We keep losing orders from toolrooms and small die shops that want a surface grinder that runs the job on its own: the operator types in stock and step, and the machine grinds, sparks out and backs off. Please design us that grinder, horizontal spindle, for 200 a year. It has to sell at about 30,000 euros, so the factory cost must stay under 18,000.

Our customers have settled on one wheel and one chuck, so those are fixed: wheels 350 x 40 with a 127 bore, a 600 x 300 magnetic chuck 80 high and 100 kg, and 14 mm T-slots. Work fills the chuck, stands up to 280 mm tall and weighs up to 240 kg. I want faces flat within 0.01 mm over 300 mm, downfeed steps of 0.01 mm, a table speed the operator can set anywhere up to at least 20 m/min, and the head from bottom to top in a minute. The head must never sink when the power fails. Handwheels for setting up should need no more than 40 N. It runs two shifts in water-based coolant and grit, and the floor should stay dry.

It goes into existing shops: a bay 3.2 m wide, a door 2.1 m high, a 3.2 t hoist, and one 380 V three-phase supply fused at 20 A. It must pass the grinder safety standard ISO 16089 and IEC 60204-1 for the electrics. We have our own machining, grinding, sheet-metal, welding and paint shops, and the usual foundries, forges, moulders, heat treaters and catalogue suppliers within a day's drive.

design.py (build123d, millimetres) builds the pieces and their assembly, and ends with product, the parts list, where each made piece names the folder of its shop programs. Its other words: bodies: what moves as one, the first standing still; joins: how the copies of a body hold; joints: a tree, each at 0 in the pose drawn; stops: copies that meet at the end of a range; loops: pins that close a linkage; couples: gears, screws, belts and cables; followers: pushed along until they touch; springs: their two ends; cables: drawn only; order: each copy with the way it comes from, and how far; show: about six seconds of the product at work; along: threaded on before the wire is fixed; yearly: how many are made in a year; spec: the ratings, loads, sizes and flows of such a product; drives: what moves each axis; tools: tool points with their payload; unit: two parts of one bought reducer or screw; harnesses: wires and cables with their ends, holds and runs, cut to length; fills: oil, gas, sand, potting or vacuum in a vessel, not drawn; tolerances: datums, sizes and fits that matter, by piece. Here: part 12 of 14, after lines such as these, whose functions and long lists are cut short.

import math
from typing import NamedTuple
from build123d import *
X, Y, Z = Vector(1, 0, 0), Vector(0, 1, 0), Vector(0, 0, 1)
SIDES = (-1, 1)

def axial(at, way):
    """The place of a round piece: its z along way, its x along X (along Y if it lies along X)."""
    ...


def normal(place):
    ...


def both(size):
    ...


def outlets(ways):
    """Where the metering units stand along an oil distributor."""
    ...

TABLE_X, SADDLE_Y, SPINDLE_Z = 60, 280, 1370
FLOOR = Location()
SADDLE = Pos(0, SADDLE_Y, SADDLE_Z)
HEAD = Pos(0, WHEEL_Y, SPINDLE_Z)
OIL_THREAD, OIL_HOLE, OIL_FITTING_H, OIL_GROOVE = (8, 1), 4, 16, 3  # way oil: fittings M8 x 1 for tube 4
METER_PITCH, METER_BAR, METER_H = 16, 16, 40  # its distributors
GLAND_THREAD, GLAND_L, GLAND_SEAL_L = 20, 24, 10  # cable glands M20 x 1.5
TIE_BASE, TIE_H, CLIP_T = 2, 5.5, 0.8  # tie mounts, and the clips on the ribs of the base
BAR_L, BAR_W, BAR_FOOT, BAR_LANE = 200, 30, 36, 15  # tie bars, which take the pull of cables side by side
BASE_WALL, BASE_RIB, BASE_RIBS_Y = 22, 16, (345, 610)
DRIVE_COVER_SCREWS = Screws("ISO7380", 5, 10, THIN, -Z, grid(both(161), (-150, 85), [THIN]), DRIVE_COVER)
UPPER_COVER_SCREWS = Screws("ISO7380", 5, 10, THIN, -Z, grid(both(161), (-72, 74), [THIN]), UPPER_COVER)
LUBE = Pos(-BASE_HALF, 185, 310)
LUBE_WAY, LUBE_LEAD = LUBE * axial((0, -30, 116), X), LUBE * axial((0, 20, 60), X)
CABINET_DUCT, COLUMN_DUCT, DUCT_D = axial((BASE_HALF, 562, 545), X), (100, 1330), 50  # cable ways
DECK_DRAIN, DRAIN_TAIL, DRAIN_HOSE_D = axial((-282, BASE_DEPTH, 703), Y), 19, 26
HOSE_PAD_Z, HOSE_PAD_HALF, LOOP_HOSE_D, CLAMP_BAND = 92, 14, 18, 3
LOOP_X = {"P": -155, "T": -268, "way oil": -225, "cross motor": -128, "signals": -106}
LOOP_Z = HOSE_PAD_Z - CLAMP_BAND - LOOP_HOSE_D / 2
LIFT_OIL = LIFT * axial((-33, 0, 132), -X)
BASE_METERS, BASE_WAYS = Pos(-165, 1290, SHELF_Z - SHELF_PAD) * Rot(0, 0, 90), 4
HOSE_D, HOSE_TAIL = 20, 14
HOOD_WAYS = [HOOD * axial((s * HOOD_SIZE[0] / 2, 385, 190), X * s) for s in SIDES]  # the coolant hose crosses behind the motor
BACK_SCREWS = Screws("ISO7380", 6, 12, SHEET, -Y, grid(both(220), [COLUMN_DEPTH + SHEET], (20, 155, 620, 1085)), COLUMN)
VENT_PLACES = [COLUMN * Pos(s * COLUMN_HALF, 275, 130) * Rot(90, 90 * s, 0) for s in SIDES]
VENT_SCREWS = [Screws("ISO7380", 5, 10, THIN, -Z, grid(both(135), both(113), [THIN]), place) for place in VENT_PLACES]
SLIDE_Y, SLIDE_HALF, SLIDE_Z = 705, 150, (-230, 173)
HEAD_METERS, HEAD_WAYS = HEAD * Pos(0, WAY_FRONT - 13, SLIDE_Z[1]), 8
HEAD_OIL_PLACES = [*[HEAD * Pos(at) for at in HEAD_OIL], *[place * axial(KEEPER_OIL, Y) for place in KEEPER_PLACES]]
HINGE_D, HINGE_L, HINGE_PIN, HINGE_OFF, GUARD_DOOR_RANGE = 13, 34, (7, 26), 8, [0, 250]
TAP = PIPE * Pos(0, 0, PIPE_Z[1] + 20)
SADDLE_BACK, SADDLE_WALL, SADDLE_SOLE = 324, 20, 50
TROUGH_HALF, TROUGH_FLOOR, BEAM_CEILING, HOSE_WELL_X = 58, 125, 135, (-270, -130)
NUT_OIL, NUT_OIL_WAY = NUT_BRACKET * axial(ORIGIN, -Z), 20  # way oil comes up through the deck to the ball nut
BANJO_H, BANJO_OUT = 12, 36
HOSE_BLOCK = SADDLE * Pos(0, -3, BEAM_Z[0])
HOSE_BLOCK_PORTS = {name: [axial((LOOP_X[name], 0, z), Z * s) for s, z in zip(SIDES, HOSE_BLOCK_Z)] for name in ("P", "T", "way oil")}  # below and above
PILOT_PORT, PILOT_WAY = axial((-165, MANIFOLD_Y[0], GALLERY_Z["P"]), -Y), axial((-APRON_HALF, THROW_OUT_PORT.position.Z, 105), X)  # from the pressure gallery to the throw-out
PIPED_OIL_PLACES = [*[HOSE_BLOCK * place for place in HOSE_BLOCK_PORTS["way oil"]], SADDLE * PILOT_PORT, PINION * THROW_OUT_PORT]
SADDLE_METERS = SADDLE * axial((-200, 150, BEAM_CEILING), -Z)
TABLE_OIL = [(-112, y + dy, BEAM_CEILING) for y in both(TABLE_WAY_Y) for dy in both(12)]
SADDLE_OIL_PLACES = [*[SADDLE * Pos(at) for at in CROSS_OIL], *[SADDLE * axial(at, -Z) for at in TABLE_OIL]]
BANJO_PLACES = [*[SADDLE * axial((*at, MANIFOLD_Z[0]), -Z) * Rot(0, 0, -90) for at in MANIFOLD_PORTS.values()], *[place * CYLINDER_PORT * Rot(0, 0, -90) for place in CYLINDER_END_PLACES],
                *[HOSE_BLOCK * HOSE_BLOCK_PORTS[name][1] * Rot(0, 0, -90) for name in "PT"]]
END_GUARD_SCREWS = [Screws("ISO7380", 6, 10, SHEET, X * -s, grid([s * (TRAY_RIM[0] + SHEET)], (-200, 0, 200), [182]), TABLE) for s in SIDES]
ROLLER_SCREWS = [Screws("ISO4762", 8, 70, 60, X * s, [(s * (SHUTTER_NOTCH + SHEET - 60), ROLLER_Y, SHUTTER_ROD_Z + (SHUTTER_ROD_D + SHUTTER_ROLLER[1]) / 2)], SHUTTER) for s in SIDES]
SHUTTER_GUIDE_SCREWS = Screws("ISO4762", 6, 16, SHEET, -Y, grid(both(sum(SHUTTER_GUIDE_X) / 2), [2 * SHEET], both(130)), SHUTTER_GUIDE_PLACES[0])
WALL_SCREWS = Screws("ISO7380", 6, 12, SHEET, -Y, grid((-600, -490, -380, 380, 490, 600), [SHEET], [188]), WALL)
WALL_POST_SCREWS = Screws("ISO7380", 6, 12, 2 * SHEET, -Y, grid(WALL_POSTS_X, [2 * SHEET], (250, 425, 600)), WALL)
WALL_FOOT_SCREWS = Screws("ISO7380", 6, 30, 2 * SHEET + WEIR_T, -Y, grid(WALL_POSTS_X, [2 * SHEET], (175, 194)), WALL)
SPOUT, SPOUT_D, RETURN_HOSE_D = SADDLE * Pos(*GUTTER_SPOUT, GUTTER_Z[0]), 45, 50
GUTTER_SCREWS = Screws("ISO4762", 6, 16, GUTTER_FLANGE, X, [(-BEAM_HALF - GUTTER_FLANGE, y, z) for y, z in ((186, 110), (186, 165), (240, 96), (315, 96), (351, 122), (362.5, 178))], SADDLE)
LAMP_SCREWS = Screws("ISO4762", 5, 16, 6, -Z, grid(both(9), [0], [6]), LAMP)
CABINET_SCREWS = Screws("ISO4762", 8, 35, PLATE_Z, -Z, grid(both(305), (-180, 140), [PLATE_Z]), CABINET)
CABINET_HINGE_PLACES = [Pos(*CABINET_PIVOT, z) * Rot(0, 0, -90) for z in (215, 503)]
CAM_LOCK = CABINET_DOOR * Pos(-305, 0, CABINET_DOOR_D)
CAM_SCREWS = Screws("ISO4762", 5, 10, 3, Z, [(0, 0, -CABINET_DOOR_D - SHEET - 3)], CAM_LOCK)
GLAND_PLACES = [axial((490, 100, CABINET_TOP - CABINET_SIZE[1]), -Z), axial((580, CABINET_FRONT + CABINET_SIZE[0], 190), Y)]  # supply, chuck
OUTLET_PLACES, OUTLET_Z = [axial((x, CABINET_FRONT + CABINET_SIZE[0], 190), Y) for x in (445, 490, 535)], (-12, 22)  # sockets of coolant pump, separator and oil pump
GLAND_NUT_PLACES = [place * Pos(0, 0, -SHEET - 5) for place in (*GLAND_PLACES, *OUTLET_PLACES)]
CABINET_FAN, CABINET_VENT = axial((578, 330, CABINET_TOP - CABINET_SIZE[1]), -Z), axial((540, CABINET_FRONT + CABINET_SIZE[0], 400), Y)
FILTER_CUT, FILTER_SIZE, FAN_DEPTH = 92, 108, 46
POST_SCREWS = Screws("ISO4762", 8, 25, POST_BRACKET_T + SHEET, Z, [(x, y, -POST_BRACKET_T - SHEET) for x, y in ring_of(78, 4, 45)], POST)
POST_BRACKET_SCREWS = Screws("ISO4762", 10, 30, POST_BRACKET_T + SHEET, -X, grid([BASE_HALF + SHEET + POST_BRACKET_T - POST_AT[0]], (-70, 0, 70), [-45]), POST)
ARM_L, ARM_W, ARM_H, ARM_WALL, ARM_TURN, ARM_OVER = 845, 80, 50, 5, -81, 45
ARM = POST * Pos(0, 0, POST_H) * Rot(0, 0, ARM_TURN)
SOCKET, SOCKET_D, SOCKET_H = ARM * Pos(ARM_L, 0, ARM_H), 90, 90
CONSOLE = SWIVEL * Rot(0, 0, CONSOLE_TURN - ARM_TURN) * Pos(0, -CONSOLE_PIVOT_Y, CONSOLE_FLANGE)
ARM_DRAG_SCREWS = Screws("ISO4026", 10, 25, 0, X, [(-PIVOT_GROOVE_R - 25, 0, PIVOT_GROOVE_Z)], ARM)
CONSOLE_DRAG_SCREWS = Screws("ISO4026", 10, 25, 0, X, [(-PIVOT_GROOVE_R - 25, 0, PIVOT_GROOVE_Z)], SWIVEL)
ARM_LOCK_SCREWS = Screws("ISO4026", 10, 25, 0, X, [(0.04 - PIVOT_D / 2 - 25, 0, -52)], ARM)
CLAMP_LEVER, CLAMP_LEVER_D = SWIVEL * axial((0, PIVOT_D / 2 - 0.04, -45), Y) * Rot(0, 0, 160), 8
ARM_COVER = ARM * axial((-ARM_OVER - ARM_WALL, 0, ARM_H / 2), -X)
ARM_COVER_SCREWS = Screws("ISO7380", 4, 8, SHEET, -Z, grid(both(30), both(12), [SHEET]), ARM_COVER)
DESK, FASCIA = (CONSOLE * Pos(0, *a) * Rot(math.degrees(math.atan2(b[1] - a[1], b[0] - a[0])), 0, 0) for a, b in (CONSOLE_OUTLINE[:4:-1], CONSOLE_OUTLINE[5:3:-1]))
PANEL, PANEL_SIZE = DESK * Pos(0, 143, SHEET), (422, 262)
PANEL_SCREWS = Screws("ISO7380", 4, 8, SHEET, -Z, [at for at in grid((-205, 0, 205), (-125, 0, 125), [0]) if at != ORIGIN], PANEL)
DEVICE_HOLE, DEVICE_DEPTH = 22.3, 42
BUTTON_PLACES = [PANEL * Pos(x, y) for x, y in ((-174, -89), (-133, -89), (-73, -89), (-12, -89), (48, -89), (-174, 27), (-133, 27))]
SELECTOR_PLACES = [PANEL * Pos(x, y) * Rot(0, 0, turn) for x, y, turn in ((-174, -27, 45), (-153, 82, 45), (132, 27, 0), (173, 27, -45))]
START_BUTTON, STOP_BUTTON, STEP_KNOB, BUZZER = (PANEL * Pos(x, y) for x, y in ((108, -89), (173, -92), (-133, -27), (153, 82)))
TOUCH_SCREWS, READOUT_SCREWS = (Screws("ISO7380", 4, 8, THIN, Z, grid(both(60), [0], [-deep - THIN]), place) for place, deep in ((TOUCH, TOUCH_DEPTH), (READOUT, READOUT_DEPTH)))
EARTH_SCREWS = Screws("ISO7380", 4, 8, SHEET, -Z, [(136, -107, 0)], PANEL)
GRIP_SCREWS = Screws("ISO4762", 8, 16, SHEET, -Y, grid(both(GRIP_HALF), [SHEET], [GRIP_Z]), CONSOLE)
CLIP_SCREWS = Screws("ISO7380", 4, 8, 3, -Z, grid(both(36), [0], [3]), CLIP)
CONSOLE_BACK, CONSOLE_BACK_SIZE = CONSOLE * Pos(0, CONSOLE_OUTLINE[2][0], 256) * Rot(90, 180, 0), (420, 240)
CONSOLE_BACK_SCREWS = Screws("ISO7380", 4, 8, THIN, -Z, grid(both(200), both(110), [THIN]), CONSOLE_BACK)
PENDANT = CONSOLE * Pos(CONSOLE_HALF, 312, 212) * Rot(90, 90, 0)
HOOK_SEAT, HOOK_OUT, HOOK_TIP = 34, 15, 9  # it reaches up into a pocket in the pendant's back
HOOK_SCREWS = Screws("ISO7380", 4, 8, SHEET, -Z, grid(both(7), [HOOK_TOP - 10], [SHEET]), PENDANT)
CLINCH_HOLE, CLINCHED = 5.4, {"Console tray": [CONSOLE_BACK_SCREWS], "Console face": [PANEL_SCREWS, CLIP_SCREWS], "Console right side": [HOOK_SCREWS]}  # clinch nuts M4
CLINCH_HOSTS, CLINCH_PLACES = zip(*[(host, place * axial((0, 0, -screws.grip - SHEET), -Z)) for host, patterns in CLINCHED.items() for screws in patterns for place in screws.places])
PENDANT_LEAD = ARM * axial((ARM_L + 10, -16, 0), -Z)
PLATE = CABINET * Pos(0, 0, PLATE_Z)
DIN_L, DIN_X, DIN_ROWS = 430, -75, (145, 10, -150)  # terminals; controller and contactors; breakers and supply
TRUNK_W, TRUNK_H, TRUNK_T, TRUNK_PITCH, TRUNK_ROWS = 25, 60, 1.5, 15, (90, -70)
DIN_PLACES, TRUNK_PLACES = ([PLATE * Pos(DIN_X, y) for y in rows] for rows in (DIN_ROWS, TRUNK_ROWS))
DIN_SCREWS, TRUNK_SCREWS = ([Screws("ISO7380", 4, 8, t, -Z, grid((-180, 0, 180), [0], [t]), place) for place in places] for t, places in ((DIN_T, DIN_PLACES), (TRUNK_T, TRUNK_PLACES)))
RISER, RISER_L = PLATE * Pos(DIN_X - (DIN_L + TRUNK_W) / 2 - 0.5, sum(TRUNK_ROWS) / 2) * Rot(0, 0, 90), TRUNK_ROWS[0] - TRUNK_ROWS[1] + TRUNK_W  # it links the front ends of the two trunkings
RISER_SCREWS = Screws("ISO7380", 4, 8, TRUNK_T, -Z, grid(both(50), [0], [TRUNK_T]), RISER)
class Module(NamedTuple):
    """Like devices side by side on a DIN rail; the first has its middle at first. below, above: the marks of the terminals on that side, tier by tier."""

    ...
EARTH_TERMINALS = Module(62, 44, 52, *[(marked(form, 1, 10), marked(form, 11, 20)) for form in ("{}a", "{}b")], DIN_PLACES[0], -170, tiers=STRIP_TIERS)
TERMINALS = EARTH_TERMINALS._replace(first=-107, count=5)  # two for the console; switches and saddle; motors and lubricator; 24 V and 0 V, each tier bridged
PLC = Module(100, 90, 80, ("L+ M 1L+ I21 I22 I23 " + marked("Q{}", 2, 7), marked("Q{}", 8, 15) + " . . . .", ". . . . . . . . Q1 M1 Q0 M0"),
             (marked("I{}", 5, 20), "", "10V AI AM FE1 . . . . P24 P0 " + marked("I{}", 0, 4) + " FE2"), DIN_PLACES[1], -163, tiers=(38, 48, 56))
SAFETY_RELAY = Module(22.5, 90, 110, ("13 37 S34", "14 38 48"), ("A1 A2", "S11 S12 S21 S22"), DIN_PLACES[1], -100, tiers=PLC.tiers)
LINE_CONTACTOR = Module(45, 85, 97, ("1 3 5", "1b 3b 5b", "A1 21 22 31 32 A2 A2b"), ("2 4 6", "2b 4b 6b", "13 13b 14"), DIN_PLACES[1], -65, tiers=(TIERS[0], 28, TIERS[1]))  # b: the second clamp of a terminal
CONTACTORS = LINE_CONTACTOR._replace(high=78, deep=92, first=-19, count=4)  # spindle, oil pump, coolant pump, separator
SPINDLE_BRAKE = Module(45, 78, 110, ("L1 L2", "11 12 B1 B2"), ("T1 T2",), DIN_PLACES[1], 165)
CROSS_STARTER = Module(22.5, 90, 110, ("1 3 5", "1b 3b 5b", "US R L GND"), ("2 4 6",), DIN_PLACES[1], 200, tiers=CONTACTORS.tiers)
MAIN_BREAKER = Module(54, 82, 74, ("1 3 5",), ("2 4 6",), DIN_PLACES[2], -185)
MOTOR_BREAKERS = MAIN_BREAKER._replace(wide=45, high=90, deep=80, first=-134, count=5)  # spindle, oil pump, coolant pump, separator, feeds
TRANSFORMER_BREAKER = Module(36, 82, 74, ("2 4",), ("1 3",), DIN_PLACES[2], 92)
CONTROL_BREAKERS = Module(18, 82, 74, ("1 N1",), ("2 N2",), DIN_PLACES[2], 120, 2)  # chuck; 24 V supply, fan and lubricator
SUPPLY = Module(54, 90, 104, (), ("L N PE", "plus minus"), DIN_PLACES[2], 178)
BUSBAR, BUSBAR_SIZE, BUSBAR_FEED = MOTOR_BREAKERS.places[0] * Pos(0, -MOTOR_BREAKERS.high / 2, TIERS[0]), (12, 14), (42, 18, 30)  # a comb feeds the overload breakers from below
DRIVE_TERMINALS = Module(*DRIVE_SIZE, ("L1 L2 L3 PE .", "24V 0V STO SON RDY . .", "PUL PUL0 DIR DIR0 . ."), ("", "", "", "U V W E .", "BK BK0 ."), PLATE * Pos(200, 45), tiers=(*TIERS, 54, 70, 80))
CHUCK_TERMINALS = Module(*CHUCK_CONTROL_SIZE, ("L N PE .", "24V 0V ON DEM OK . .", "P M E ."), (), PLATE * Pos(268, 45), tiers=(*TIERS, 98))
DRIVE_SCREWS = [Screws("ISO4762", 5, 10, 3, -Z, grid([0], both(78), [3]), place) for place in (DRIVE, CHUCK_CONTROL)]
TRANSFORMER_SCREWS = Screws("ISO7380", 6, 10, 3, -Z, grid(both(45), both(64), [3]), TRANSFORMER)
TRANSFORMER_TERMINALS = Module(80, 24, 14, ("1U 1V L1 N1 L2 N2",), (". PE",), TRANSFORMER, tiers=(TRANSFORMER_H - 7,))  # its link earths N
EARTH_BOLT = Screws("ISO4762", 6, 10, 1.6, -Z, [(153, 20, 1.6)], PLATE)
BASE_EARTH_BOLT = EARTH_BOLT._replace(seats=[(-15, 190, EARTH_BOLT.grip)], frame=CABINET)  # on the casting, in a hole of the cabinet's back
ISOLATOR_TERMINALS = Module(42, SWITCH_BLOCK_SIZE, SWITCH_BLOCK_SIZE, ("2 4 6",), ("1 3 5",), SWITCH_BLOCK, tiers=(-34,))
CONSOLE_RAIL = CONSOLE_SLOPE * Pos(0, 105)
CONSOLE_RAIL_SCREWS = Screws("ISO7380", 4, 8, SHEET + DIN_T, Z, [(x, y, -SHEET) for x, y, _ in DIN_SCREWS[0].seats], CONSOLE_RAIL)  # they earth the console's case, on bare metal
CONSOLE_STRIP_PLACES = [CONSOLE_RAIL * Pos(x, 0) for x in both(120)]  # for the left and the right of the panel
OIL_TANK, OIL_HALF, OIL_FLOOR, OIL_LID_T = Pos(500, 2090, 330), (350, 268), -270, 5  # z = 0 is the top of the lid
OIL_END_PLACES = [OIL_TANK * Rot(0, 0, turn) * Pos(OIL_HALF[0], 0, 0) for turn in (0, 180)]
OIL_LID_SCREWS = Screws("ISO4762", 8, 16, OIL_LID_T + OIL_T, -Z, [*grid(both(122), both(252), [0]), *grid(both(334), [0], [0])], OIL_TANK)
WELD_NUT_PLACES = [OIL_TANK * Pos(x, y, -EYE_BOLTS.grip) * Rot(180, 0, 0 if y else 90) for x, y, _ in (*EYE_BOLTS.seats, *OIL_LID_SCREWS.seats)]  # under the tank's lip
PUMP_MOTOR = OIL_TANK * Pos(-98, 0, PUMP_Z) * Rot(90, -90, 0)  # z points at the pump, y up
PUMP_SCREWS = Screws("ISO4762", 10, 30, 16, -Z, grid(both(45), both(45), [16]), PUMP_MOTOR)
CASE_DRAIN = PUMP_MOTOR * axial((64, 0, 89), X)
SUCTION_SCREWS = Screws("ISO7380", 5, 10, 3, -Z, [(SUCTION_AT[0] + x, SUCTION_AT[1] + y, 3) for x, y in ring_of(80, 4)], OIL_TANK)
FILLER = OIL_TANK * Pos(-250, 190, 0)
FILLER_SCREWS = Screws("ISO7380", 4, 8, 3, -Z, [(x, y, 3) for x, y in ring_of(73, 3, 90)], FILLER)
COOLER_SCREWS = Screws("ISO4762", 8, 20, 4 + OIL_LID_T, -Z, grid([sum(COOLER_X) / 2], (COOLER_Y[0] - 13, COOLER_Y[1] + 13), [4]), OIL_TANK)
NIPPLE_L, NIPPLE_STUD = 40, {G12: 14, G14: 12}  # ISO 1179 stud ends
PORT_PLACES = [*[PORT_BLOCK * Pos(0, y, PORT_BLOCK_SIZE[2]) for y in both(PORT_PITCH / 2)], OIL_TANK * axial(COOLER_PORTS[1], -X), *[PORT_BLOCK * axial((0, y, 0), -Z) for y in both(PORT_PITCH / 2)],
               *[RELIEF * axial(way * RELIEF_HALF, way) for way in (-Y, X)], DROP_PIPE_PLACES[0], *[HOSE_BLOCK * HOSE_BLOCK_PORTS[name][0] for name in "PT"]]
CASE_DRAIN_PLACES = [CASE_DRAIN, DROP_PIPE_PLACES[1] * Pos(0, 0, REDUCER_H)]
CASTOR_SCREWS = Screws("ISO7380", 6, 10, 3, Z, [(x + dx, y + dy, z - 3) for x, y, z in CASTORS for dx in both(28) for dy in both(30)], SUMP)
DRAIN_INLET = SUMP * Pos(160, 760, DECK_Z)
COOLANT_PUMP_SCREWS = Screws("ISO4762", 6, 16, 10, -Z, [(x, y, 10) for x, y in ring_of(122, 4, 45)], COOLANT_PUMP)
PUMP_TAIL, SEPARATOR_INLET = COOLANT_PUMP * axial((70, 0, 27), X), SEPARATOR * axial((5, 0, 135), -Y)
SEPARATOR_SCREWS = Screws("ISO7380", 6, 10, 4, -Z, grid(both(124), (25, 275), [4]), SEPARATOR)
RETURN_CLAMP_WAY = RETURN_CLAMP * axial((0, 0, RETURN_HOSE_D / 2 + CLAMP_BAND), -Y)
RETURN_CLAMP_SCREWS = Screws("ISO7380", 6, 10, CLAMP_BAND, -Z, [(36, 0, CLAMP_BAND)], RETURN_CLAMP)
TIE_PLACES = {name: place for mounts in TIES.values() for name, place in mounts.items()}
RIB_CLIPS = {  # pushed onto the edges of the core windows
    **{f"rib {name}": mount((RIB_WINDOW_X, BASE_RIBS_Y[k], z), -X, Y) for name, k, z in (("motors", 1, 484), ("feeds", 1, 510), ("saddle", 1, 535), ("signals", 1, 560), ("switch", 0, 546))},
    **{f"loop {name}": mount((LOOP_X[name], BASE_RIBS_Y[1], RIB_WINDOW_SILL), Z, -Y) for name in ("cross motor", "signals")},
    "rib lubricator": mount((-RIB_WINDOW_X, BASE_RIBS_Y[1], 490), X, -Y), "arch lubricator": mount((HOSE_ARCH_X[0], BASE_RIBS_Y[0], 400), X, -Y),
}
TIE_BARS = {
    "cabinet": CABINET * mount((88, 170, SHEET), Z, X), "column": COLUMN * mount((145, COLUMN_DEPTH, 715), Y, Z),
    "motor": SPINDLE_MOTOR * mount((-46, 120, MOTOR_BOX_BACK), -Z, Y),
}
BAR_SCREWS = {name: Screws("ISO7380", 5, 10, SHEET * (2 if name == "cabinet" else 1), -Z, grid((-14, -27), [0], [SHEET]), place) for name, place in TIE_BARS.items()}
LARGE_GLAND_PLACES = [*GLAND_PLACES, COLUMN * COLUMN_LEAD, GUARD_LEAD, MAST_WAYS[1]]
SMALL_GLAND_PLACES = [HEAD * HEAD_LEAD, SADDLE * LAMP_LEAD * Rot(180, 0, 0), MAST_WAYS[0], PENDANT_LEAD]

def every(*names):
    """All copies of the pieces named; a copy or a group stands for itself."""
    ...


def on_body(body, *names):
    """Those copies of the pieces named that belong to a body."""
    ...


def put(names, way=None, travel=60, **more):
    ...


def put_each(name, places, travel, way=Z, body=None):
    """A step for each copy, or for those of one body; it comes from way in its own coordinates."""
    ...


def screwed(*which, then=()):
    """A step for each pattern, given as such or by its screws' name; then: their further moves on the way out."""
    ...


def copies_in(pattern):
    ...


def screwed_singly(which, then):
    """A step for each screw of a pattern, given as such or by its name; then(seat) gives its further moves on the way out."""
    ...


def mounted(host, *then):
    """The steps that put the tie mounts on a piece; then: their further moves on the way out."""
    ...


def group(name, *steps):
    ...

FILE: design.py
GUARD_ORDER = [
    group("left end guard", put("Left end guard"), put("Panel guide-1", Y)), put("@left end guard", Z),
    group("right end guard", put("Right end guard"), put("Panel guide-2", Y), put("Cable mast", X), put("Mast arm", Y),
          put("Small cable gland-3", -X), put("Cable gland-5", -Z), put("Cable gland nut-7", path=[X * 8, -Z * 50]), put("Cable gland nut-8", path=[Z * 10, Y * 50])),
    group("gutter", put("Gutter"), put("Gutter end", -X), put("Gutter flange", X), put("Gutter spout", -Z)), put("@gutter", -X), *screwed(GUTTER_SCREWS, then=[-X * 400, Z * 100]), put("Return hose clip-2", -Z),
    group("left wall", put("Left splash wall"), put("Wall stiffener-1", Y), put("Left drip lip", -Y)), put("@left wall", Z),
    group("right wall", put("Right splash wall"), put("Wall stiffener-2", Y), put("Drip trough", -Y), *mounted("Right splash wall")), put("@right wall", Z), *screwed(WALL_SCREWS),
    put("Wall post", Z), group("middle wall", put("Middle splash wall"), put("Middle drip lip, Shutter guide", -Y), *screwed(SHUTTER_GUIDE_SCREWS)),
    put("@middle wall", path=[Z * 15, Y * 60]), *screwed(WALL_FOOT_SCREWS, WALL_POST_SCREWS),
    group("shutter", put("Shutter"),
          *[step for k, (s, screws) in enumerate(zip(SIDES, ROLLER_SCREWS), 1) for step in (
              group(f"roller {k}", put(*copies_in(screws)), put(f"Shutter roller-{k}", X * s, 75), put(f"Nut M8-{k + 3}", X * s)), put(f"@roller {k}", -X * s), put(f"Nut M8-{k + 5}", X * s, 80))]),
    put("@shutter", Z, 400),
    put("@right end guard", Z), *screwed(*END_GUARD_SCREWS),
    put("Lamp arm, Lamp head", Z), *screwed(LAMP_SCREWS),
]

TO_FAN = [-X * 45, Y * (CABINET_FAN.position.Y - CAM_LOCK.position.Y), -Z * 300]
UNDER_ROOF = [X * 200, -Z * 15, X * 60]
RAIL_HEEL, RAIL_TILT = CONSOLE_RAIL * Pos(-DIN_L / 2 - 5, 0) * Rot(20, 0, 0), 30  # the console's rail is longer than the panel's opening, and goes in end first

CONTROL_ORDER = [
    group("cabinet",
          put("Cabinet"), put("Cabinet roof", Z), put("Cabinet floor", -Z), put("Cabinet hinge pin half", Y), put("Earth tab-1", X, 260), *mounted("Cabinet"), *mounted("Cabinet floor", Z * 30, X * 180),
          *put_each("Cable gland", GLAND_PLACES, 20), put("Outlet", Y), *put_each("Cable gland nut", GLAND_NUT_PLACES, 40, -Z)),
    put("@cabinet", X), *screwed(BASE_EARTH_BOLT),
    put("Post bracket", -Z, 20), *screwed(POST_BRACKET_SCREWS), put("Post grommet", Z), put("Arm post", Z), *screwed(POST_SCREWS, then=[-Z * 20, X * 120]),
    group("switchgear",
          put("Mounting plate"), *mounted("Mounting plate"),
          put("DIN rail-1, DIN rail-2, DIN rail-3, Trunking, Riser trunking, Servo drive, Chuck control, Transformer", X), *screwed(*DIN_SCREWS, *TRUNK_SCREWS, RISER_SCREWS, *DRIVE_SCREWS, TRANSFORMER_SCREWS, EARTH_BOLT),
          put(", ".join(on_body("frame", "Terminal strip")), X), put("Earth terminal strip, Controller, Safety relay, Line contactor, Contactor, Spindle brake, Cross starter", X),
          put("Main breaker, Overload breaker, Transformer breaker, Control breaker, Power supply", X), put("Busbar", -Z)),
    put("Plate standoff, Duct grommet", X), put("@switchgear", path=[X * 120, Z * 15, X * 140]), *screwed(CABINET_SCREWS), put("Tie bar-1", path=UNDER_ROOF), *screwed(BAR_SCREWS["cabinet"], then=UNDER_ROOF),
    put("Isolator, Isolator knob", -Y), put("Device nut-1", Y), put("Isolator switch block", Y),
    group("cabinet door",
          put("Cabinet door"), put("Cabinet hinge socket half", Y), put("Earth tab-2", -X), put("Door gasket", -X), put("Cam lock, Cam lock insert", X), put("Device nut-2", -X)),
    put("@cabinet door", Z, HINGE_L, turn={"at": CABINET_HINGE_PLACES[0].position, "axis": Z, "angle": 90}),
    put("Cam lock tongue", path=[-X * 12, *TO_FAN]), *screwed(CAM_SCREWS, then=TO_FAN), put("Cabinet fan", -Z), put("Cabinet vent", Y),
    group("arm", put("Console arm"), put("Arm pivot", -Z), put("Console socket", Z), put("Arm end", normal(ARM_COVER)), put("Arm cap", ARM.x_axis.direction),
          put("Small cable gland-4", -Z), put("Cable gland nut-9", path=[Z * 10, SOCKET.position - PENDANT_LEAD.position - Z * ARM_H, Z * 150])),
    put("@arm", Z, 62), *screwed(ARM_DRAG_SCREWS, ARM_LOCK_SCREWS),
    group("console",
          *[group(host.lower(), put(host), *[step for step, sheet in zip(put_each("Clinch nut", CLINCH_PLACES, 10), CLINCH_HOSTS) if sheet == host]) for host in CLINCHED],
          put("@console tray"), put("Console doubler", Z), put("Console pivot", -Z), put("@console face", Z), put("Console left side", -normal(PENDANT)), put("@console right side", normal(PENDANT)),
          put("Console handle", -CONSOLE.y_axis.direction), put("Paper clip, Readout, Readout keys, Readout window", normal(FASCIA)),
          put("Readout stirrup", path=[-normal(FASCIA), FASCIA.y_axis.direction * -190, CONSOLE.x_axis.direction * 80 - CONSOLE.y_axis.direction * 100, Z * 300]),
          *screwed(GRIP_SCREWS, then=[CONSOLE.y_axis.direction * 60, Z * 200]), *screwed(CLIP_SCREWS, READOUT_SCREWS),
          put("DIN rail-4", (RAIL_HEEL * Rot(0, -RAIL_TILT, 0)).x_axis.direction, DIN_L, turn={"at": RAIL_HEEL.position, "axis": -RAIL_HEEL.y_axis.direction, "angle": RAIL_TILT}),
          *screwed(CONSOLE_RAIL_SCREWS), put("Earth nut-2, Earth nut-3, Earth nut-4", normal(CONSOLE_RAIL), 200),
          put(", ".join(on_body("console", "Terminal strip")), normal(CONSOLE_RAIL), 200), *mounted("Console doubler"), *mounted("Console tray"), put("Pendant hook", normal(PENDANT)), *screwed(HOOK_SCREWS)),
    put("@console", Z, 70), *screwed(CONSOLE_DRAG_SCREWS), put("Console clamp lever", normal(CLAMP_LEVER), 25),
    group("panel",
          put("Control panel"), put("Touch panel, Touch screen, Emergency stop plate", normal(PANEL)), put("Touch panel stirrup", -normal(PANEL)), *mounted("Touch panel"),
          put("Push button, Selector switch, Selector knob, Blanking plug, Start button, Emergency stop button, Step knob, Buzzer", normal(PANEL)),
          *screwed(TOUCH_SCREWS, EARTH_SCREWS), put(", ".join([*on_body("console", "Device nut"), "Earth nut-1"]), -normal(PANEL))),
    put("@panel", normal(PANEL)), put("Console back", normal(CONSOLE_BACK)), *screwed(PANEL_SCREWS, CONSOLE_BACK_SCREWS),
    group("pendant", put("Pendant, Pendant dial"), put("Pendant magnet", -normal(PENDANT))), put("@pendant", path=[Z * (HOOK_TIP + 1), normal(PENDANT) * 60]),
]

CLOSING_ORDER = [  # once the wiring is laid
    put("Arm cover", normal(ARM_COVER), 10), put("Arm grommet", normal(ARM_COVER), 10), *screwed(ARM_COVER_SCREWS),
    group("hood", put("Column back"), put("Motor hood", Y), put("Motor hood end", Y, 250)), put("@hood", Y, 250), *put_each("Hood grommet", HOOD_WAYS, 10),
    *put_each("Column vent", VENT_PLACES, 15), put("Drive cover, Upper cover", Y), *screwed(BACK_SCREWS, *VENT_SCREWS, DRIVE_COVER_SCREWS, UPPER_COVER_SCREWS),
]

TANK_ORDER = [
    group("hydraulic unit",
          put("Oil tank"), put("Oil baffle", X, 330), *put_each("Oil tank end", OIL_END_PLACES, 40, X), put("Oil tank skid, Drain boss-2", -Z),
          put("Drain plug-2, Oil level gauge", -Y), put("Level gauge nut", path=[Y * 50, Z * 160]),
          *[put(nut, path=[-Z * 10, (OIL_TANK.position - Z * 30 - place.position) * 0.3, Z * 80]) for nut, place in zip(every("Weld nut"), WELD_NUT_PLACES)],
          group("oil tank lid", put("Oil tank lid"), put("Weld nut-11, Weld nut-12, Large weld nut, Drop pipe", -Z)), put("@oil tank lid", Z, 220), put("Eye bolt, Return grommet", Z), *mounted("Oil tank lid"), *mounted("Oil tank end-1"),
          group("cooler", put("Oil cooler"), put("Return elbow", -X), put("Return pipe", -Z)), put("@cooler", Z, 220), *screwed(COOLER_SCREWS),
          put("Pump motor, Pump motor shaft", Z), *screwed_singly("Pump motor bolt", lambda at: [Y * (at.Y - PUMP_MOTOR.position.Y)]),
          put("Vane pump, Vane pump rotor", -X), *screwed_singly(PUMP_SCREWS, lambda at: [Y * (at.Y - PUMP_MOTOR.position.Y)]),
          put("Suction fitting", Y), put("Gauge tee, Case drain nipple-1", -Y), put("Pressure gauge", Z),
          group("suction", put("Suction pipe"), put("Suction grommet", -Z, 220), put("Suction flange", -Z, 220), put("Suction strainer", -Z)),
          put("@suction", path=[Y * 16, Z * 60, -Y * 16, Z * 260]),
          put("Filler breather", Z, 100), *screwed_singly(SUCTION_SCREWS, lambda at: []),
          *screwed_singly(FILLER_SCREWS, lambda at: [(at - FILLER.position - Z * 3) * 0.5]),
          *screwed(OIL_LID_SCREWS), put("Hose nipple-3", path=[-X * 14, -Y * 60, Z * 60]), put("Relief valve", -Y), *put_each("Hose nipple", PORT_PLACES, 20)[5:8],
          put("Case drain reducer", Z, 20), put("Case drain nipple-2", Z, 20)),
    put("@hydraulic unit", Y, 100),
    group("coolant set",
          put("Coolant tank"), put("Coolant baffle", Y, 420), put("Coolant tank end-1", -Y), put("Coolant tank end-2", Y), put("Castor bearer, Drain boss-1", -Z), put("Tank handle", -Y),
          put("Drain plug-1", -Y), put("Castor fork, Castor wheel", -Z), put("Coolant deck", Z), *mounted("Coolant deck"),
          put("Coolant pump", Z, 240), put("Magnetic separator, Separator drive", Z), put("Return hose clamp", Z),
          *screwed(CASTOR_SCREWS, COOLANT_PUMP_SCREWS, SEPARATOR_SCREWS, RETURN_CLAMP_SCREWS), put("Coolant hose clip-1", X, 20), put("Return hose clip-1", -Y, 25)),
    put("@coolant set", -X, 100),
]


def cable(d, finish, *legs):
    """Each leg is a body and the points on it; an end that leaves a port is given by out_of or into."""
    return {"d": d, "finish": finish, "through": [[body, *point] if isinstance(point, list) else [body, point] for body, *points in legs for point in points]}


def out_of(place, z=0):
    return [place.position + normal(place) * z, normal(place)]


def into(place, z=0):
    return [place.position + normal(place) * z, -normal(place)]


def metered(place, ways, k):
    return out_of(place * Pos(outlets(ways)[k], 0, 0), METER_H)


def fed(place, ways):
    return into(place * axial((outlets(ways)[0] - METER_PITCH - 18, 0, METER_BAR / 2), -X))


def over_head(k, to, rise):
    """From the k-th outlet of the head's distributor, in a bow over the head slide toward a fitting."""
    start = metered(HEAD_METERS, HEAD_WAYS, k)
    across = Vector(to.X - start[0].X, to.Y - start[0].Y)
    return [start, [start[0] + across / 2 + Z * rise, across]]


def to_keeper(k, fitting):
    """A tube goes back between the ways, and to a lower keeper down beside the motor's flange."""
    s, lower = math.copysign(1, fitting.position.X), fitting.position.Z < SPINDLE_Z
    top = SLIDE_Z[1] + METER_H
    way = [((s * 121, 834, top - 40), -Z), ((s * 121, 830, 100), -Z), ((s * 121, 814, 55), -Z), ((s * 121, 814, -60), -Z), ((s * 114, 852, -150), -Z)] if lower else [((s * 106, 856, top - 45), -Z)]
    start = metered(HEAD_METERS, HEAD_WAYS, k)
    return [start, *[[start[0] + (0, y, 22), Y] for y in (24, 64)], *[[HEAD.position + at, heading] for at, heading in way], into(fitting, OIL_FITTING_H)]


def in_saddle(*points):
    """Points, or points with their directions, given from the saddle's origin."""
    return [[SADDLE.position + point[0], point[1]] if isinstance(point, list) else SADDLE.position + point for point in points]


def hanging(x, y):
    """From the clamps under the second rib up to the saddle's hose block at y: a free loop, 830 long, that bends in its own plane to R 180 at the least."""
    rib = BASE_RIBS_Y[1]
    return [*[[(x, rib + along, LOOP_Z), -Y] for along in (12, -12)], (x, 460, LOOP_Z + 1), (x, 335, 128), (x, 252, 222), (x, 228, 350), (x, y - 28, 500)]


def hose_end(k):
    return BANJO_PLACES[k] * axial((BANJO_OUT, 0, BANJO_H), X)


HOSE, OIL_TUBE = "black rubber", "#e6e0c8 plastic"
UNDER_LOOPS = [(-345, 115, 300), [(-295, 100, 100), X], [(-100, 100, 100), X], (-58, 160, 220)]  # the lubricator's tube crosses in front of the saddle's loops

# Way oil, 15 bar: the base distributor meters it to the elevating nut and the ball nut; its open outlets feed those on head and saddle, which meter it to each liner, the gib and the keepers.
WAY_OIL_LINES = [
    cable(4, OIL_TUBE, ("frame", out_of(LUBE * Pos(-130, -30, 31)), LUBE.position + (-122, -30, 105), [LUBE_WAY.position - X * 90, X], out_of(LUBE_WAY, 40), *UNDER_LOOPS, *[[(-60, y, 520), Y] for y in BASE_RIBS_Y],
                        (-150, 900, 520), fed(BASE_METERS, BASE_WAYS))),
    cable(4, OIL_TUBE, ("frame", metered(BASE_METERS, BASE_WAYS, 0), (-160, 1200, 610), into(LIFT_OIL, OIL_FITTING_H))),
    cable(4, OIL_TUBE, ("frame", metered(BASE_METERS, BASE_WAYS, 1), (-150, 1190, 575), *[[(x, y, 575), -Y] for x, y in ((-135, 900), (-75, 610), (-75, 345))], (-50, 285, 620), into(NUT_OIL, 45), into(NUT_OIL, OIL_FITTING_H))),
    cable(4, OIL_TUBE, ("frame", metered(BASE_METERS, BASE_WAYS, 3), (-30, 1330, 660), [(COLUMN_DUCT[0] - 14, COLUMN_DUCT[1], 735), Z], [(COLUMN_DUCT[0] - 14, COLUMN_DUCT[1], 840), Z], *[[(120, 1330, z), Z] for z in (1050, 1300, 1540)]),
          ("head", (40, 1250, 1620), (-60, 1160, 1590), [(-74, 1095, 1580), -Y], [(-82, 1058, 1577), -X - 2 * Y], [(-102, 1043, 1562), -Z], fed(HEAD_METERS, HEAD_WAYS))),
    *[cable(4, OIL_TUBE, ("head", *over_head(k, fitting.position, 14), into(fitting, OIL_FITTING_H))) for k, fitting in zip((0, 7, 1, 6), HEAD_OIL_PLACES)],
    *[cable(4, OIL_TUBE, ("head", *to_keeper(k, fitting))) for k, fitting in zip((5, 4, 2, 3), HEAD_OIL_PLACES[4:])],
    cable(4, OIL_TUBE, ("frame", metered(BASE_METERS, BASE_WAYS, 2), (-175, 1180, 560), [(-165, 900, 550), -Y], [(-200, 760, 320), -Z], *hanging(LOOP_X["way oil"], HOSE_BLOCK.position.Y)),
          ("saddle", into(PIPED_OIL_PLACES[0], OIL_FITTING_H))),
    cable(4, OIL_TUBE, ("saddle", out_of(PIPED_OIL_PLACES[1], OIL_FITTING_H), *in_saddle([(-240, 20, 72), Y - X], [(-292, 70, 62), Y], [(-302, 120, 85), Y + Z]), fed(SADDLE_METERS, 6))),
    *[cable(4, OIL_TUBE, ("saddle", metered(SADDLE_METERS, 6, k), *in_saddle([(x, 80, 76), -Y], [(x, 30, 105), Z], *way), *[into(SADDLE_OIL_PLACES[k], z) for z in (TROUGH_FLOOR - SADDLE_SOLE, OIL_FITTING_H)]))
      for k, x, way in ((0, -255, [[(-290, 36, 136), -X], [(-338, 42, 152), -X]]), (1, -235, [[(-200, 24, 134), X], [(-100, 26, 131), X], [(290, 36, 134), X], [(338, 42, 152), X]]))],
    *[cable(4, OIL_TUBE, ("saddle", metered(SADDLE_METERS, 6, k + 2), *in_saddle(*[[(x - 25 + 6 * k, on, 80), -Y] for on in (90, -70) if k < 2], [(x - 14, y, 84), X]), into(SADDLE_OIL_PLACES[k + 2], OIL_FITTING_H)))
      for k, (x, y, _) in enumerate(TABLE_OIL)],
]

# Table oil, 30 bar, 24 L/min: tank, pump, gauge, relief valve, port block, directional valve, cylinder, throttle, port block, cooler, tank.
# Without current the directional valve shuts A and B: 50 bar on 942 mm2 stop 800 kg from 0.42 m/s in 15. Past a missed dog the cushions do so in 25, at up to 90 bar.
# Hoses are DN12 as far as the hose block (compact, least radius 90), DN10 from banjo to banjo on the saddle, and DN8 for the case drain.
OIL_HOSES = [
    cable(20, HOSE, ("frame", out_of(PORT_PLACES[5], NIPPLE_L), (350, 1450, 400), into(PORT_PLACES[1], NIPPLE_L))),
    cable(20, HOSE, ("frame", out_of(PORT_PLACES[6], NIPPLE_L), out_of(PORT_PLACES[6], 150), into(PORT_PLACES[7], NIPPLE_L))),
    cable(14, HOSE, ("frame", out_of(CASE_DRAIN, NIPPLE_L), [OIL_TANK.position + (-170, -140, 50), X - Z], [OIL_TANK.position + (-110, -132, 45), X], [OIL_TANK.position + (-58, -134, 102), X], into(CASE_DRAIN_PLACES[1], NIPPLE_L))),
    cable(20, HOSE, ("frame", out_of(PORT_PLACES[0], NIPPLE_L), (420, 1400, 300), (520, 1800, 360), (580, 1950, 356), into(PORT_PLACES[2], NIPPLE_L))),
    *[cable(LOOP_HOSE_D, HOSE, ("frame", out_of(PORT_PLACES[port], NIPPLE_L), (240, 745, z), (LOOP_X[name] + 90, 738, 160), *hanging(LOOP_X[name], HOSE_BLOCK.position.Y)),
            ("saddle", into(HOSE_BLOCK * HOSE_BLOCK_PORTS[name][0], NIPPLE_L))) for name, port, z in (("P", 4, 460), ("T", 3, 405))],
    *[cable(16, HOSE, ("saddle", out_of(hose_end(k + 6)), *in_saddle([(LOOP_X[name] - 10 * s, -166, 61), -Y]), into(hose_end(k)))) for k, (name, s) in enumerate(zip("PT", SIDES))],
    cable(4, "copper", ("saddle", out_of(PIPED_OIL_PLACES[2], OIL_FITTING_H), *in_saddle(*[[(x, -389, 125), -X] for x in (-180, -295)]), *[into(SADDLE * PILOT_WAY, z) for z in (35, -5)],
                        into(PIPED_OIL_PLACES[3], OIL_FITTING_H))),  # throw-out, tube 4 x 1
]

# Coolant, about 20 L/min at the nozzle: pump, hose, valve, pipe, nozzle; back by tray, channel, gutter, hose and separator.
COOLANT_HOSES = [
    cable(HOSE_D, "#9a9ea6 plastic", ("frame", out_of(PUMP_TAIL, 4), out_of(PUMP_TAIL, 28), (-470, 600, 430), (-450, 1060, 640), (-315, 1100, 1050), (-295, 1110, 1366), (-278, 1200, 1586), (-262, 1400, 1719),
                                      [(-285, 1550, 1748), Y], into(HOOD_WAYS[1], 10), out_of(HOOD_WAYS[0], 10), [(285, 1550, 1745), -Y], (268, 1300, 1660), (252, 1000, 1585)),
          ("head", (238, 780, 1600), (222, 560, 1680), (205, 430, 1698), (150, 385, 1700), (101, 350, 1755), (155, 315, 1807), (215, 298, 1768), into(TAP, 50), into(TAP, 32))),
    cable(DRAIN_HOSE_D, "#9a9ea6 plastic", ("frame", out_of(DECK_DRAIN, 10), out_of(DECK_DRAIN, 45), (-305, 1040, 672), (-400, 1125, 560), into(DRAIN_INLET, 30), into(DRAIN_INLET, -25))),  # from the deck's tray
    cable(RETURN_HOSE_D, "#1c6fb8 plastic", ("saddle", [SPOUT.position - Z * 4, -Z]),
          ("frame", (-872, 517, 600), (-835, 523, 473), (-760, 555, 412), *[out_of(RETURN_CLAMP_WAY, z) for z in both(12)], (-603, 670, 424), (-620, 728, 462), (-655, 775, 500), *[into(SEPARATOR_INLET, z) for z in (45, 15)])),
]

# ---------------------------------------------------------------- wiring: how a harness is described

PLUG_L = {"ferrule": 5, "solder": 1, "ring": 11, "flag": 4, "spade": 12, "pluggable": 10, "RJ45": 22, "D-sub": 34, "M12": 40, "M17": 52, "M23": 64}  # from a socket's mouth to the free cable


class Stop(NamedTuple):
    """An end or a hold of a harness; the free cable leaves it at at, along or against way, and stays straight so far."""

    name: str
    among: str
    entry: dict
    at: Vector
    way: Vector
    straight: tuple = (0, 0)


def spot(frame, *at):
    return (frame * Pos(*at)).position


def plug(name, on, by, place, **more):
    """An end on a copy; its cable leaves along the z of place."""
    out = normal(place)
    return Stop(name, "ends", {"on": on, "by": by, "at": place.position, "out": out, "row": place.x_axis.direction, **more}, place.position + out * PLUG_L.get(by.split()[0], 0), out)


def stripped(place):
    """Where a cable's jacket ends."""
    return Stop("jacket", "ends", {"by": "strip", "at": place.position, "along": normal(place)}, place.position, normal(place))


def hold(name, at, along, straight=(6, 6), **how):
    return Stop(name, "holds", {**how, "at": at, "along": along}, at, along, straight)


def tied(name, d, aside=0):
    """A cable tie round a bundle of d, on a tie mount or rib clip."""
    copy, place = dict(zip([*TIE_PLACES, *RIB_CLIPS], zip(every("Tie mount", "Rib clip"), [*TIE_PLACES.values(), *RIB_CLIPS.values()])))[name]
    return hold(name, spot(place, aside, 0, TIE_H + d / 2), place.y_axis.direction, tie=copy)


def barred(name, lane, d):
    """The same in a lane of a tie bar."""
    place = TIE_BARS[name]
    return hold(f"{name} bar", spot(place, d / 2, 0, BAR_LANE * (lane + 0.5)), place.y_axis.direction, tie=every("Tie bar")[list(TIE_BARS).index(name)])

def glanded(name, copy):
    place = dict(zip(every("Cable gland", "Small cable gland"), [*LARGE_GLAND_PLACES, *SMALL_GLAND_PLACES]))[copy]
    return hold(name, spot(place, 0, 0, GLAND_L - GLAND_SEAL_L / 2), normal(place), (GLAND_SEAL_L / 2, GLAND_L - 2), by=copy)


def first_corner(stop, toward, radius):
    """Where a cable that leaves a stop turns toward a point."""
    back = "out" not in stop.entry and stop.way.dot(toward - stop.at) < 0
    way = -stop.way if back else stop.way
    start = stop.at + way * stop.straight[back]
    ahead, aside = way.dot(toward - start), way.cross(toward - start).length - radius
    turn = math.atan2(aside, ahead) + math.asin(min(1, radius / math.hypot(ahead, aside)))
    return start + way * radius * math.tan(min(abs(turn), 2) / 2)


def rounded(corners, radius, margins):
    """The length of a way whose corners are rounded, and points along its bends, but for margins at its ends."""
    corners = [corners[0], *[b for a, b in zip(corners, corners[1:]) if (b - a).length > 0.5]]
    legs = [b - a for a, b in zip(corners, corners[1:])]
    turns = [math.radians(a.get_angle(b)) for a, b in zip(legs, legs[1:])]
    wanted = [0, *[radius * math.tan(turn / 2) for turn in turns], 0]
    room = [leg.length / max(a + b, leg.length) for leg, a, b in zip(legs, wanted, wanted[1:])]
    length, points = sum(leg.length for leg in legs), []
    for k, turn in enumerate(turns):
        if turn > 0.02:
            share, before, after = min(room[k : k + 2]), legs[k].normalized(), legs[k + 1].normalized()
            r, tangent, inward = radius * share, wanted[k + 1] * share, (after - before * math.cos(turn)).normalized()
            points += [corners[k + 1] + before * (r * math.sin(part) - tangent) + inward * r * (1 - math.cos(part)) for part in (0, turn / 2, turn)]
            length -= 2 * tangent - r * turn
    return [round(length, 1), *[b for a, b in zip([corners[0], *points], points) if (b - a).length > 3 and all((b - corners[k]).length > margins[k] for k in (0, -1))]]


def run(radius, *via, frame=FLOOR, **more):
    """Stops and the corners between them, bent to radius. A number is the cut length of a loop that moves; other lengths follow from the way."""
    via = [spot(frame, item) if type(item) is tuple else item for item in via]
    marks = [k for k, item in enumerate(via) if isinstance(item, Stop)]
    laid = [via[0]]
    for first, last in zip(marks, marks[1:]):
        a, *between, b = via[first : last + 1]
        corners = [item for item in between if isinstance(item, Vector)]
        start, finish = a.at, b.at
        for _ in range(3):
            start, finish = first_corner(a, [*corners, finish][0], radius), first_corner(b, [start, *corners][-1], radius)
        length, *points = rounded([a.at, start, *corners, finish, b.at], radius, [3 if stop.name.startswith("fork") else 7 if "dressed" in more and "out" in stop.entry else 13 for stop in (a, b)])
        laid += [next((item for item in between if not isinstance(item, Vector)), length), *points, b]
    return {"via": laid, **more}


def harness(name, after, runs, later=(), **conductors):
    """later: for a step after the one at which it is laid, the stops that are closed then."""
    stops = {stop.name: stop for laid in runs for stop in laid["via"] if isinstance(stop, Stop)}
    closed = {key: {"after": step} for step, keys in dict(later).items() for key in keys.split(", ")}
    return {"name": name, "after": after, **{among: {key: {**stop.entry, **closed.get(key, {})} for key, stop in stops.items() if stop.among == among} for among in ("ends", "holds")},
            "runs": [{**laid, "via": [item.name if isinstance(item, Stop) else item for item in laid["via"]]} for laid in runs], **conductors}


def terminal(tag, mark):
    """Where a device's terminal is, and the way out of it."""
    _, module, place = DEVICES[tag]
    at = module.entries[mark]
    return spot(place, at), place.y_axis.direction * math.copysign(1, at[1])


def clamped(terminals, name=None):
    """An end on terminals of a device, given as its tag and their marks."""
    tag, *marks = terminals.split()
    copy, _, place = DEVICES[tag]
    pins = {mark: terminal(tag, mark)[0] for mark in marks}
    face = Plane(sum(pins.values(), Vector()) / len(pins), x_dir=place.x_axis.direction, z_dir=terminal(tag, marks[0])[1])
    return plug(name or tag, copy, WIRE_ENDS.get(tag, "ferrule"), Location(face), pins=pins)


def wires(nets, first, second, size="", amps=0):
    """A wire for each net, between the marks that follow the tags in first and second."""
    (a, *starts), (b, *finishes) = first.split(), second.split()
    return [[net, f"{a}.{start}", f"{b}.{finish}", size, 0 if net in ("PE", "SCREEN") else amps] for net, start, finish in zip(nets.split(), starts, finishes, strict=True)]


def graft(point, trunks):
    """The corner of the trunks that is nearest to a point; where they have none, it is added."""
    feet = [(a + (b - a) * min(1, max(0, (point - a).dot(b - a) / (b - a).length ** 2)), trunk, k)
            for trunk in trunks for k, (a, b) in enumerate(zip(trunk, trunk[1:]), 1) if isinstance(a, Vector) and isinstance(b, Vector)]
    foot, trunk, k = min(feet, key=lambda found: (found[0] - point).length)
    for corner in trunk[k - 1 : k + 1]:
        if (corner - foot).length < TRUNK_PITCH / 2:
            return corner
    trunk.insert(k, foot)
    return foot


def duct_at(point):
    """The trunking in which a point lies, if there is one."""
    for copy, place, long in zip(every("Trunking", "Riser trunking"), [*TRUNK_PLACES, RISER], (DIN_L, DIN_L, RISER_L)):
        x, y, z = spot(place.inverse(), point)
        if abs(x) < long / 2 and abs(y) < TRUNK_W / 2 and z < TRUNK_H:
            return copy


def duct_round(laid):
    """The same for most of a long run."""
    points = [item.at if isinstance(item, Stop) else item for item in laid["via"] if isinstance(item, (Stop, Vector))]
    legs = [(duct_at((a + b) / 2), (b - a).length) for a, b in zip(points, points[1:])]
    return {"in": copy for copy, _ in legs if copy and sum(length for duct, length in legs if duct == copy) > max(TRUNK_H, laid["via"][1] / 2)}


def loom(name, after, table, *trunks, frame=PLATE, runs=(), later=(), **more):
    """Single wires along trunks, each of which starts on one before it. Terminals that face the same slot get one branch; runs: those that aren't bent by hand."""
    trunks = [[spot(frame, item) if type(item) is tuple else item for item in trunk] for trunk in trunks]
    for k, trunk in enumerate(trunks[1:], 1):
        if isinstance(trunk[0], Vector):
            trunk[0] = graft(trunk[0], trunks[:k])
    given = {stop.name for way in (*trunks, *[laid["via"] for laid in runs]) for stop in way if isinstance(stop, Stop)}
    groups, renamed, branches = {}, {}, []
    for tag, mark in dict.fromkeys(tuple(pin.split(".")) for wire in table for pin in wire[1:3]):
        if tag not in given:
            at, out = terminal(tag, mark)
            slot = None if tag in GATHERED else round(spot(frame.inverse(), at).X / TRUNK_PITCH)
            groups.setdefault((tag, slot, tuple(out)), []).append(mark)
    for (tag, slot, _), marks in groups.items():
        end = clamped(" ".join([tag, *marks]), f"{tag}:{marks[0]}")
        renamed |= {f"{tag}.{mark}": f"{end.name}.{mark}" for mark in marks}
        x, y, z = spot(frame.inverse(), end.at + end.way * TRUNK_W)
        foot = graft(spot(frame, x if slot is None else slot * TRUNK_PITCH, y, z), trunks)
        rise = normal(frame) * normal(frame).dot(end.at - foot)
        branches.append([foot, foot - end.way * (TRUNK_W / 2 + 2) + rise * 0.8, end] if slot is not None and duct_at(foot) else [foot, end])
    for trunk in trunks:  # at its end a trunk turns into its last branch
        for _ in SIDES:
            while isinstance(trunk[-1], Vector) and not any(trunk[-1] in way for way in (*trunks, *branches) if way is not trunk):
                trunk.pop()
            if len(last := [branch for branch in branches if branch[0] == trunk[-1]]) == 1 and sum(trunk[-1] in way for way in trunks) == 1:
                branches.remove(*last)
                trunk += last[0][1:]
            trunk.reverse()
    tips, forks, laid = [way[k] for way in (*trunks, *branches) for k in (0, -1)], [], list(runs)
    for way in (*trunks, *branches):
        points = [item.at if isinstance(item, Stop) else item for item in way]
        for k, item in enumerate(way):
            if isinstance(item, Vector) and item in tips:
                if known := [fork for fork in forks if fork.at == item]:
                    way[k] = known[0]._replace(way=Vector())
                else:
                    forks.append(hold(f"fork {len(forks) + 1}", item, (points[k - 1 if k else 1] - item).normalized(), (0, 0)))
                    way[k] = forks[-1]
        marks = [k for k, item in enumerate(way) if isinstance(item, Stop)]
        stretches = [run(WIRE_BEND, *way[first : last + 1], dressed=True) for first, last in zip(marks, marks[1:])]
        laid += [{**stretch, **duct_round(stretch)} for stretch in stretches]
    return harness(name, after, laid, later, wires=[[net, renamed.get(a, a), renamed.get(b, b), *rest] for net, a, b, *rest in table], **more)


def sheathed(kind, d, table, colours):
    (a, _), (b, _) = (pin.split(".") for pin in table[0][1:3])
    return {"kind": kind, "d": d, "from": a, "to": b, "cores": [[net, start.split(".")[1], finish.split(".")[1], colour, amps] for (net, start, finish, _, amps), colour in zip(table, colours.split())]}


def lead(name, after, kind, d, table, colours, *runs, later=()):
    """A harness of one cable, whose cores are a table of wires; if its jacket ends on the way, they go on singly."""
    if not any(isinstance(stop, Stop) and stop.name == "jacket" for laid in runs for stop in laid["via"]):
        return harness(name, after, runs, later, cables=[sheathed(kind, d, table, colours)])
    mm2 = kind.split()[0].partition("x")[2]
    return harness(name, after, runs, later, cables=[sheathed(kind, d, [[net, a, f"jacket.{net}", *rest] for net, a, _, *rest in table], colours)],
                   wires=[[net, f"jacket.{net}", b, f"{mm2} mm2 {colour}", amps] for (net, _, b, _, amps), colour in zip(table, colours.split())])


# ---------------------------------------------------------------- wiring: the cabinet

WIRE_BEND = 16
POWER_Z, OUTLET_LANE_Z, CONTROL_Z, PULSE_Z = 15, 29, 42, 54  # the looms lie over one another in the trunkings
UPPER, LOWER = TRUNK_ROWS
RISER_X, LAST_SLOT, DRIVE_LANE, FLOOR_LANE, TOP_LANE = DIN_X - (DIN_L + TRUNK_W + 1) / 2, 135, -50, -209, 194
SUPPLY_WIRE, SPINDLE_WIRE, MOTOR_WIRE, AC_WIRE = "4 mm2 black 600 V", "2.5 mm2 black 600 V", "1.5 mm2 black 600 V", "0.75 mm2 red"
PLUS_WIRE, ZERO_WIRE, SIGNAL_WIRE = "0.75 mm2 blue", "0.75 mm2 blue-white", "0.5 mm2 blue"
EARTH_WIRE = {mm2: f"{mm2} mm2 green-yellow" for mm2 in (1.5, 2.5, 4)}
SUPPLY_A, SPINDLE_A, OIL_A, COOLANT_A, SEPARATOR_A, CROSS_A, SERVO_A, CHUCK_A = 15, 8.5, 5, 0.4, 0.15, 0.4, 1.8, 1.2


def tagged(tags, name, module, places=()):
    return {tag: (copy, module, place) for tag, copy, place in zip(tags.split(), every(name), [*module.places, *places])}


def backs(tags, name, places, deep, *rows, wide=20):
    """Devices whose terminals stand in two rows on a face, deep behind the z = 0 of their places."""
    module = Module(wide, 2 * deep, 0, rows, (), FLOOR, tiers=both(4))
    return {tag: (copy, module, place * Rot(90, 0, 0)) for tag, copy, place in zip(tags.split(), every(name), places)}


GATHERED = {  # the wires of each of these come in one branch
    **backs("S1 S2 S3 S4 S5 S6 S7", "Push button", BUTTON_PLACES, DEVICE_DEPTH, "13 14", "X1 X2"),  # spindle, oil pump, coolant, table, cycle, head up, head down
    **backs("S8 S9 S10 S11", "Selector switch", SELECTOR_PLACES, DEVICE_DEPTH, "13 14", "24"),  # cross feed in and out, hand or automatic, lamp, chuck
    **backs("S12", "Start button", [START_BUTTON], DEVICE_DEPTH, "13 14", "X1 X2"), **backs("S0", "Emergency stop button", [STOP_BUTTON], DEVICE_DEPTH, "11 12", "21 22"),
    **backs("R1", "Step knob", [STEP_KNOB], DEVICE_DEPTH, "1 2", "3 E"), **backs("H1", "Buzzer", [BUZZER], DEVICE_DEPTH, "X1", "X2"),
    **backs("XS1 XS2 XS3", "Outlet", OUTLET_PLACES, -OUTLET_Z[0], "1 2", "6 3", wide=16),
    **backs("W1", "Busbar", [BUSBAR * axial((0, -BUSBAR_FEED[1] / 2, 0), -Z)], BUSBAR_FEED[2], "1 3 5", wide=MOTOR_BREAKERS.wide),
    **backs("M7", "Cabinet fan", [axial(CABINET_FAN.position + (-30, 0, FAN_DEPTH / 2), Y)], FILTER_CUT / 2, "L", "N"),
    **tagged("Q0", "Isolator switch block", ISOLATOR_TERMINALS), **tagged("T1", "Transformer", TRANSFORMER_TERMINALS),
}
DEVICES = {  # tag: copy, its kind, its place
    **GATHERED, **tagged("PE", "Earth terminal strip", EARTH_TERMINALS), **tagged("X1 X2 X3 X4 X5 X6 X7", "Terminal strip", TERMINALS, CONSOLE_STRIP_PLACES),
    **tagged("PLC", "Controller", PLC), **tagged("K0", "Safety relay", SAFETY_RELAY), **tagged("K1", "Line contactor", LINE_CONTACTOR), **tagged("K2 K3 K4 K5", "Contactor", CONTACTORS),
    **tagged("K6", "Cross starter", CROSS_STARTER), **tagged("K7", "Spindle brake", SPINDLE_BRAKE), **tagged("Q1", "Main breaker", MAIN_BREAKER),
    **tagged("Q2 Q3 Q4 Q5 Q6", "Overload breaker", MOTOR_BREAKERS), **tagged("Q7", "Transformer breaker", TRANSFORMER_BREAKER), **tagged("F1 F2", "Control breaker", CONTROL_BREAKERS),
    **tagged("G1", "Power supply", SUPPLY), **tagged("U1", "Servo drive", DRIVE_TERMINALS), **tagged("U2", "Chuck control", CHUCK_TERMINALS),
}
WIRE_ENDS = {"XS1": "solder", "XS2": "solder", "XS3": "solder", "M7": "spade 2.8"}
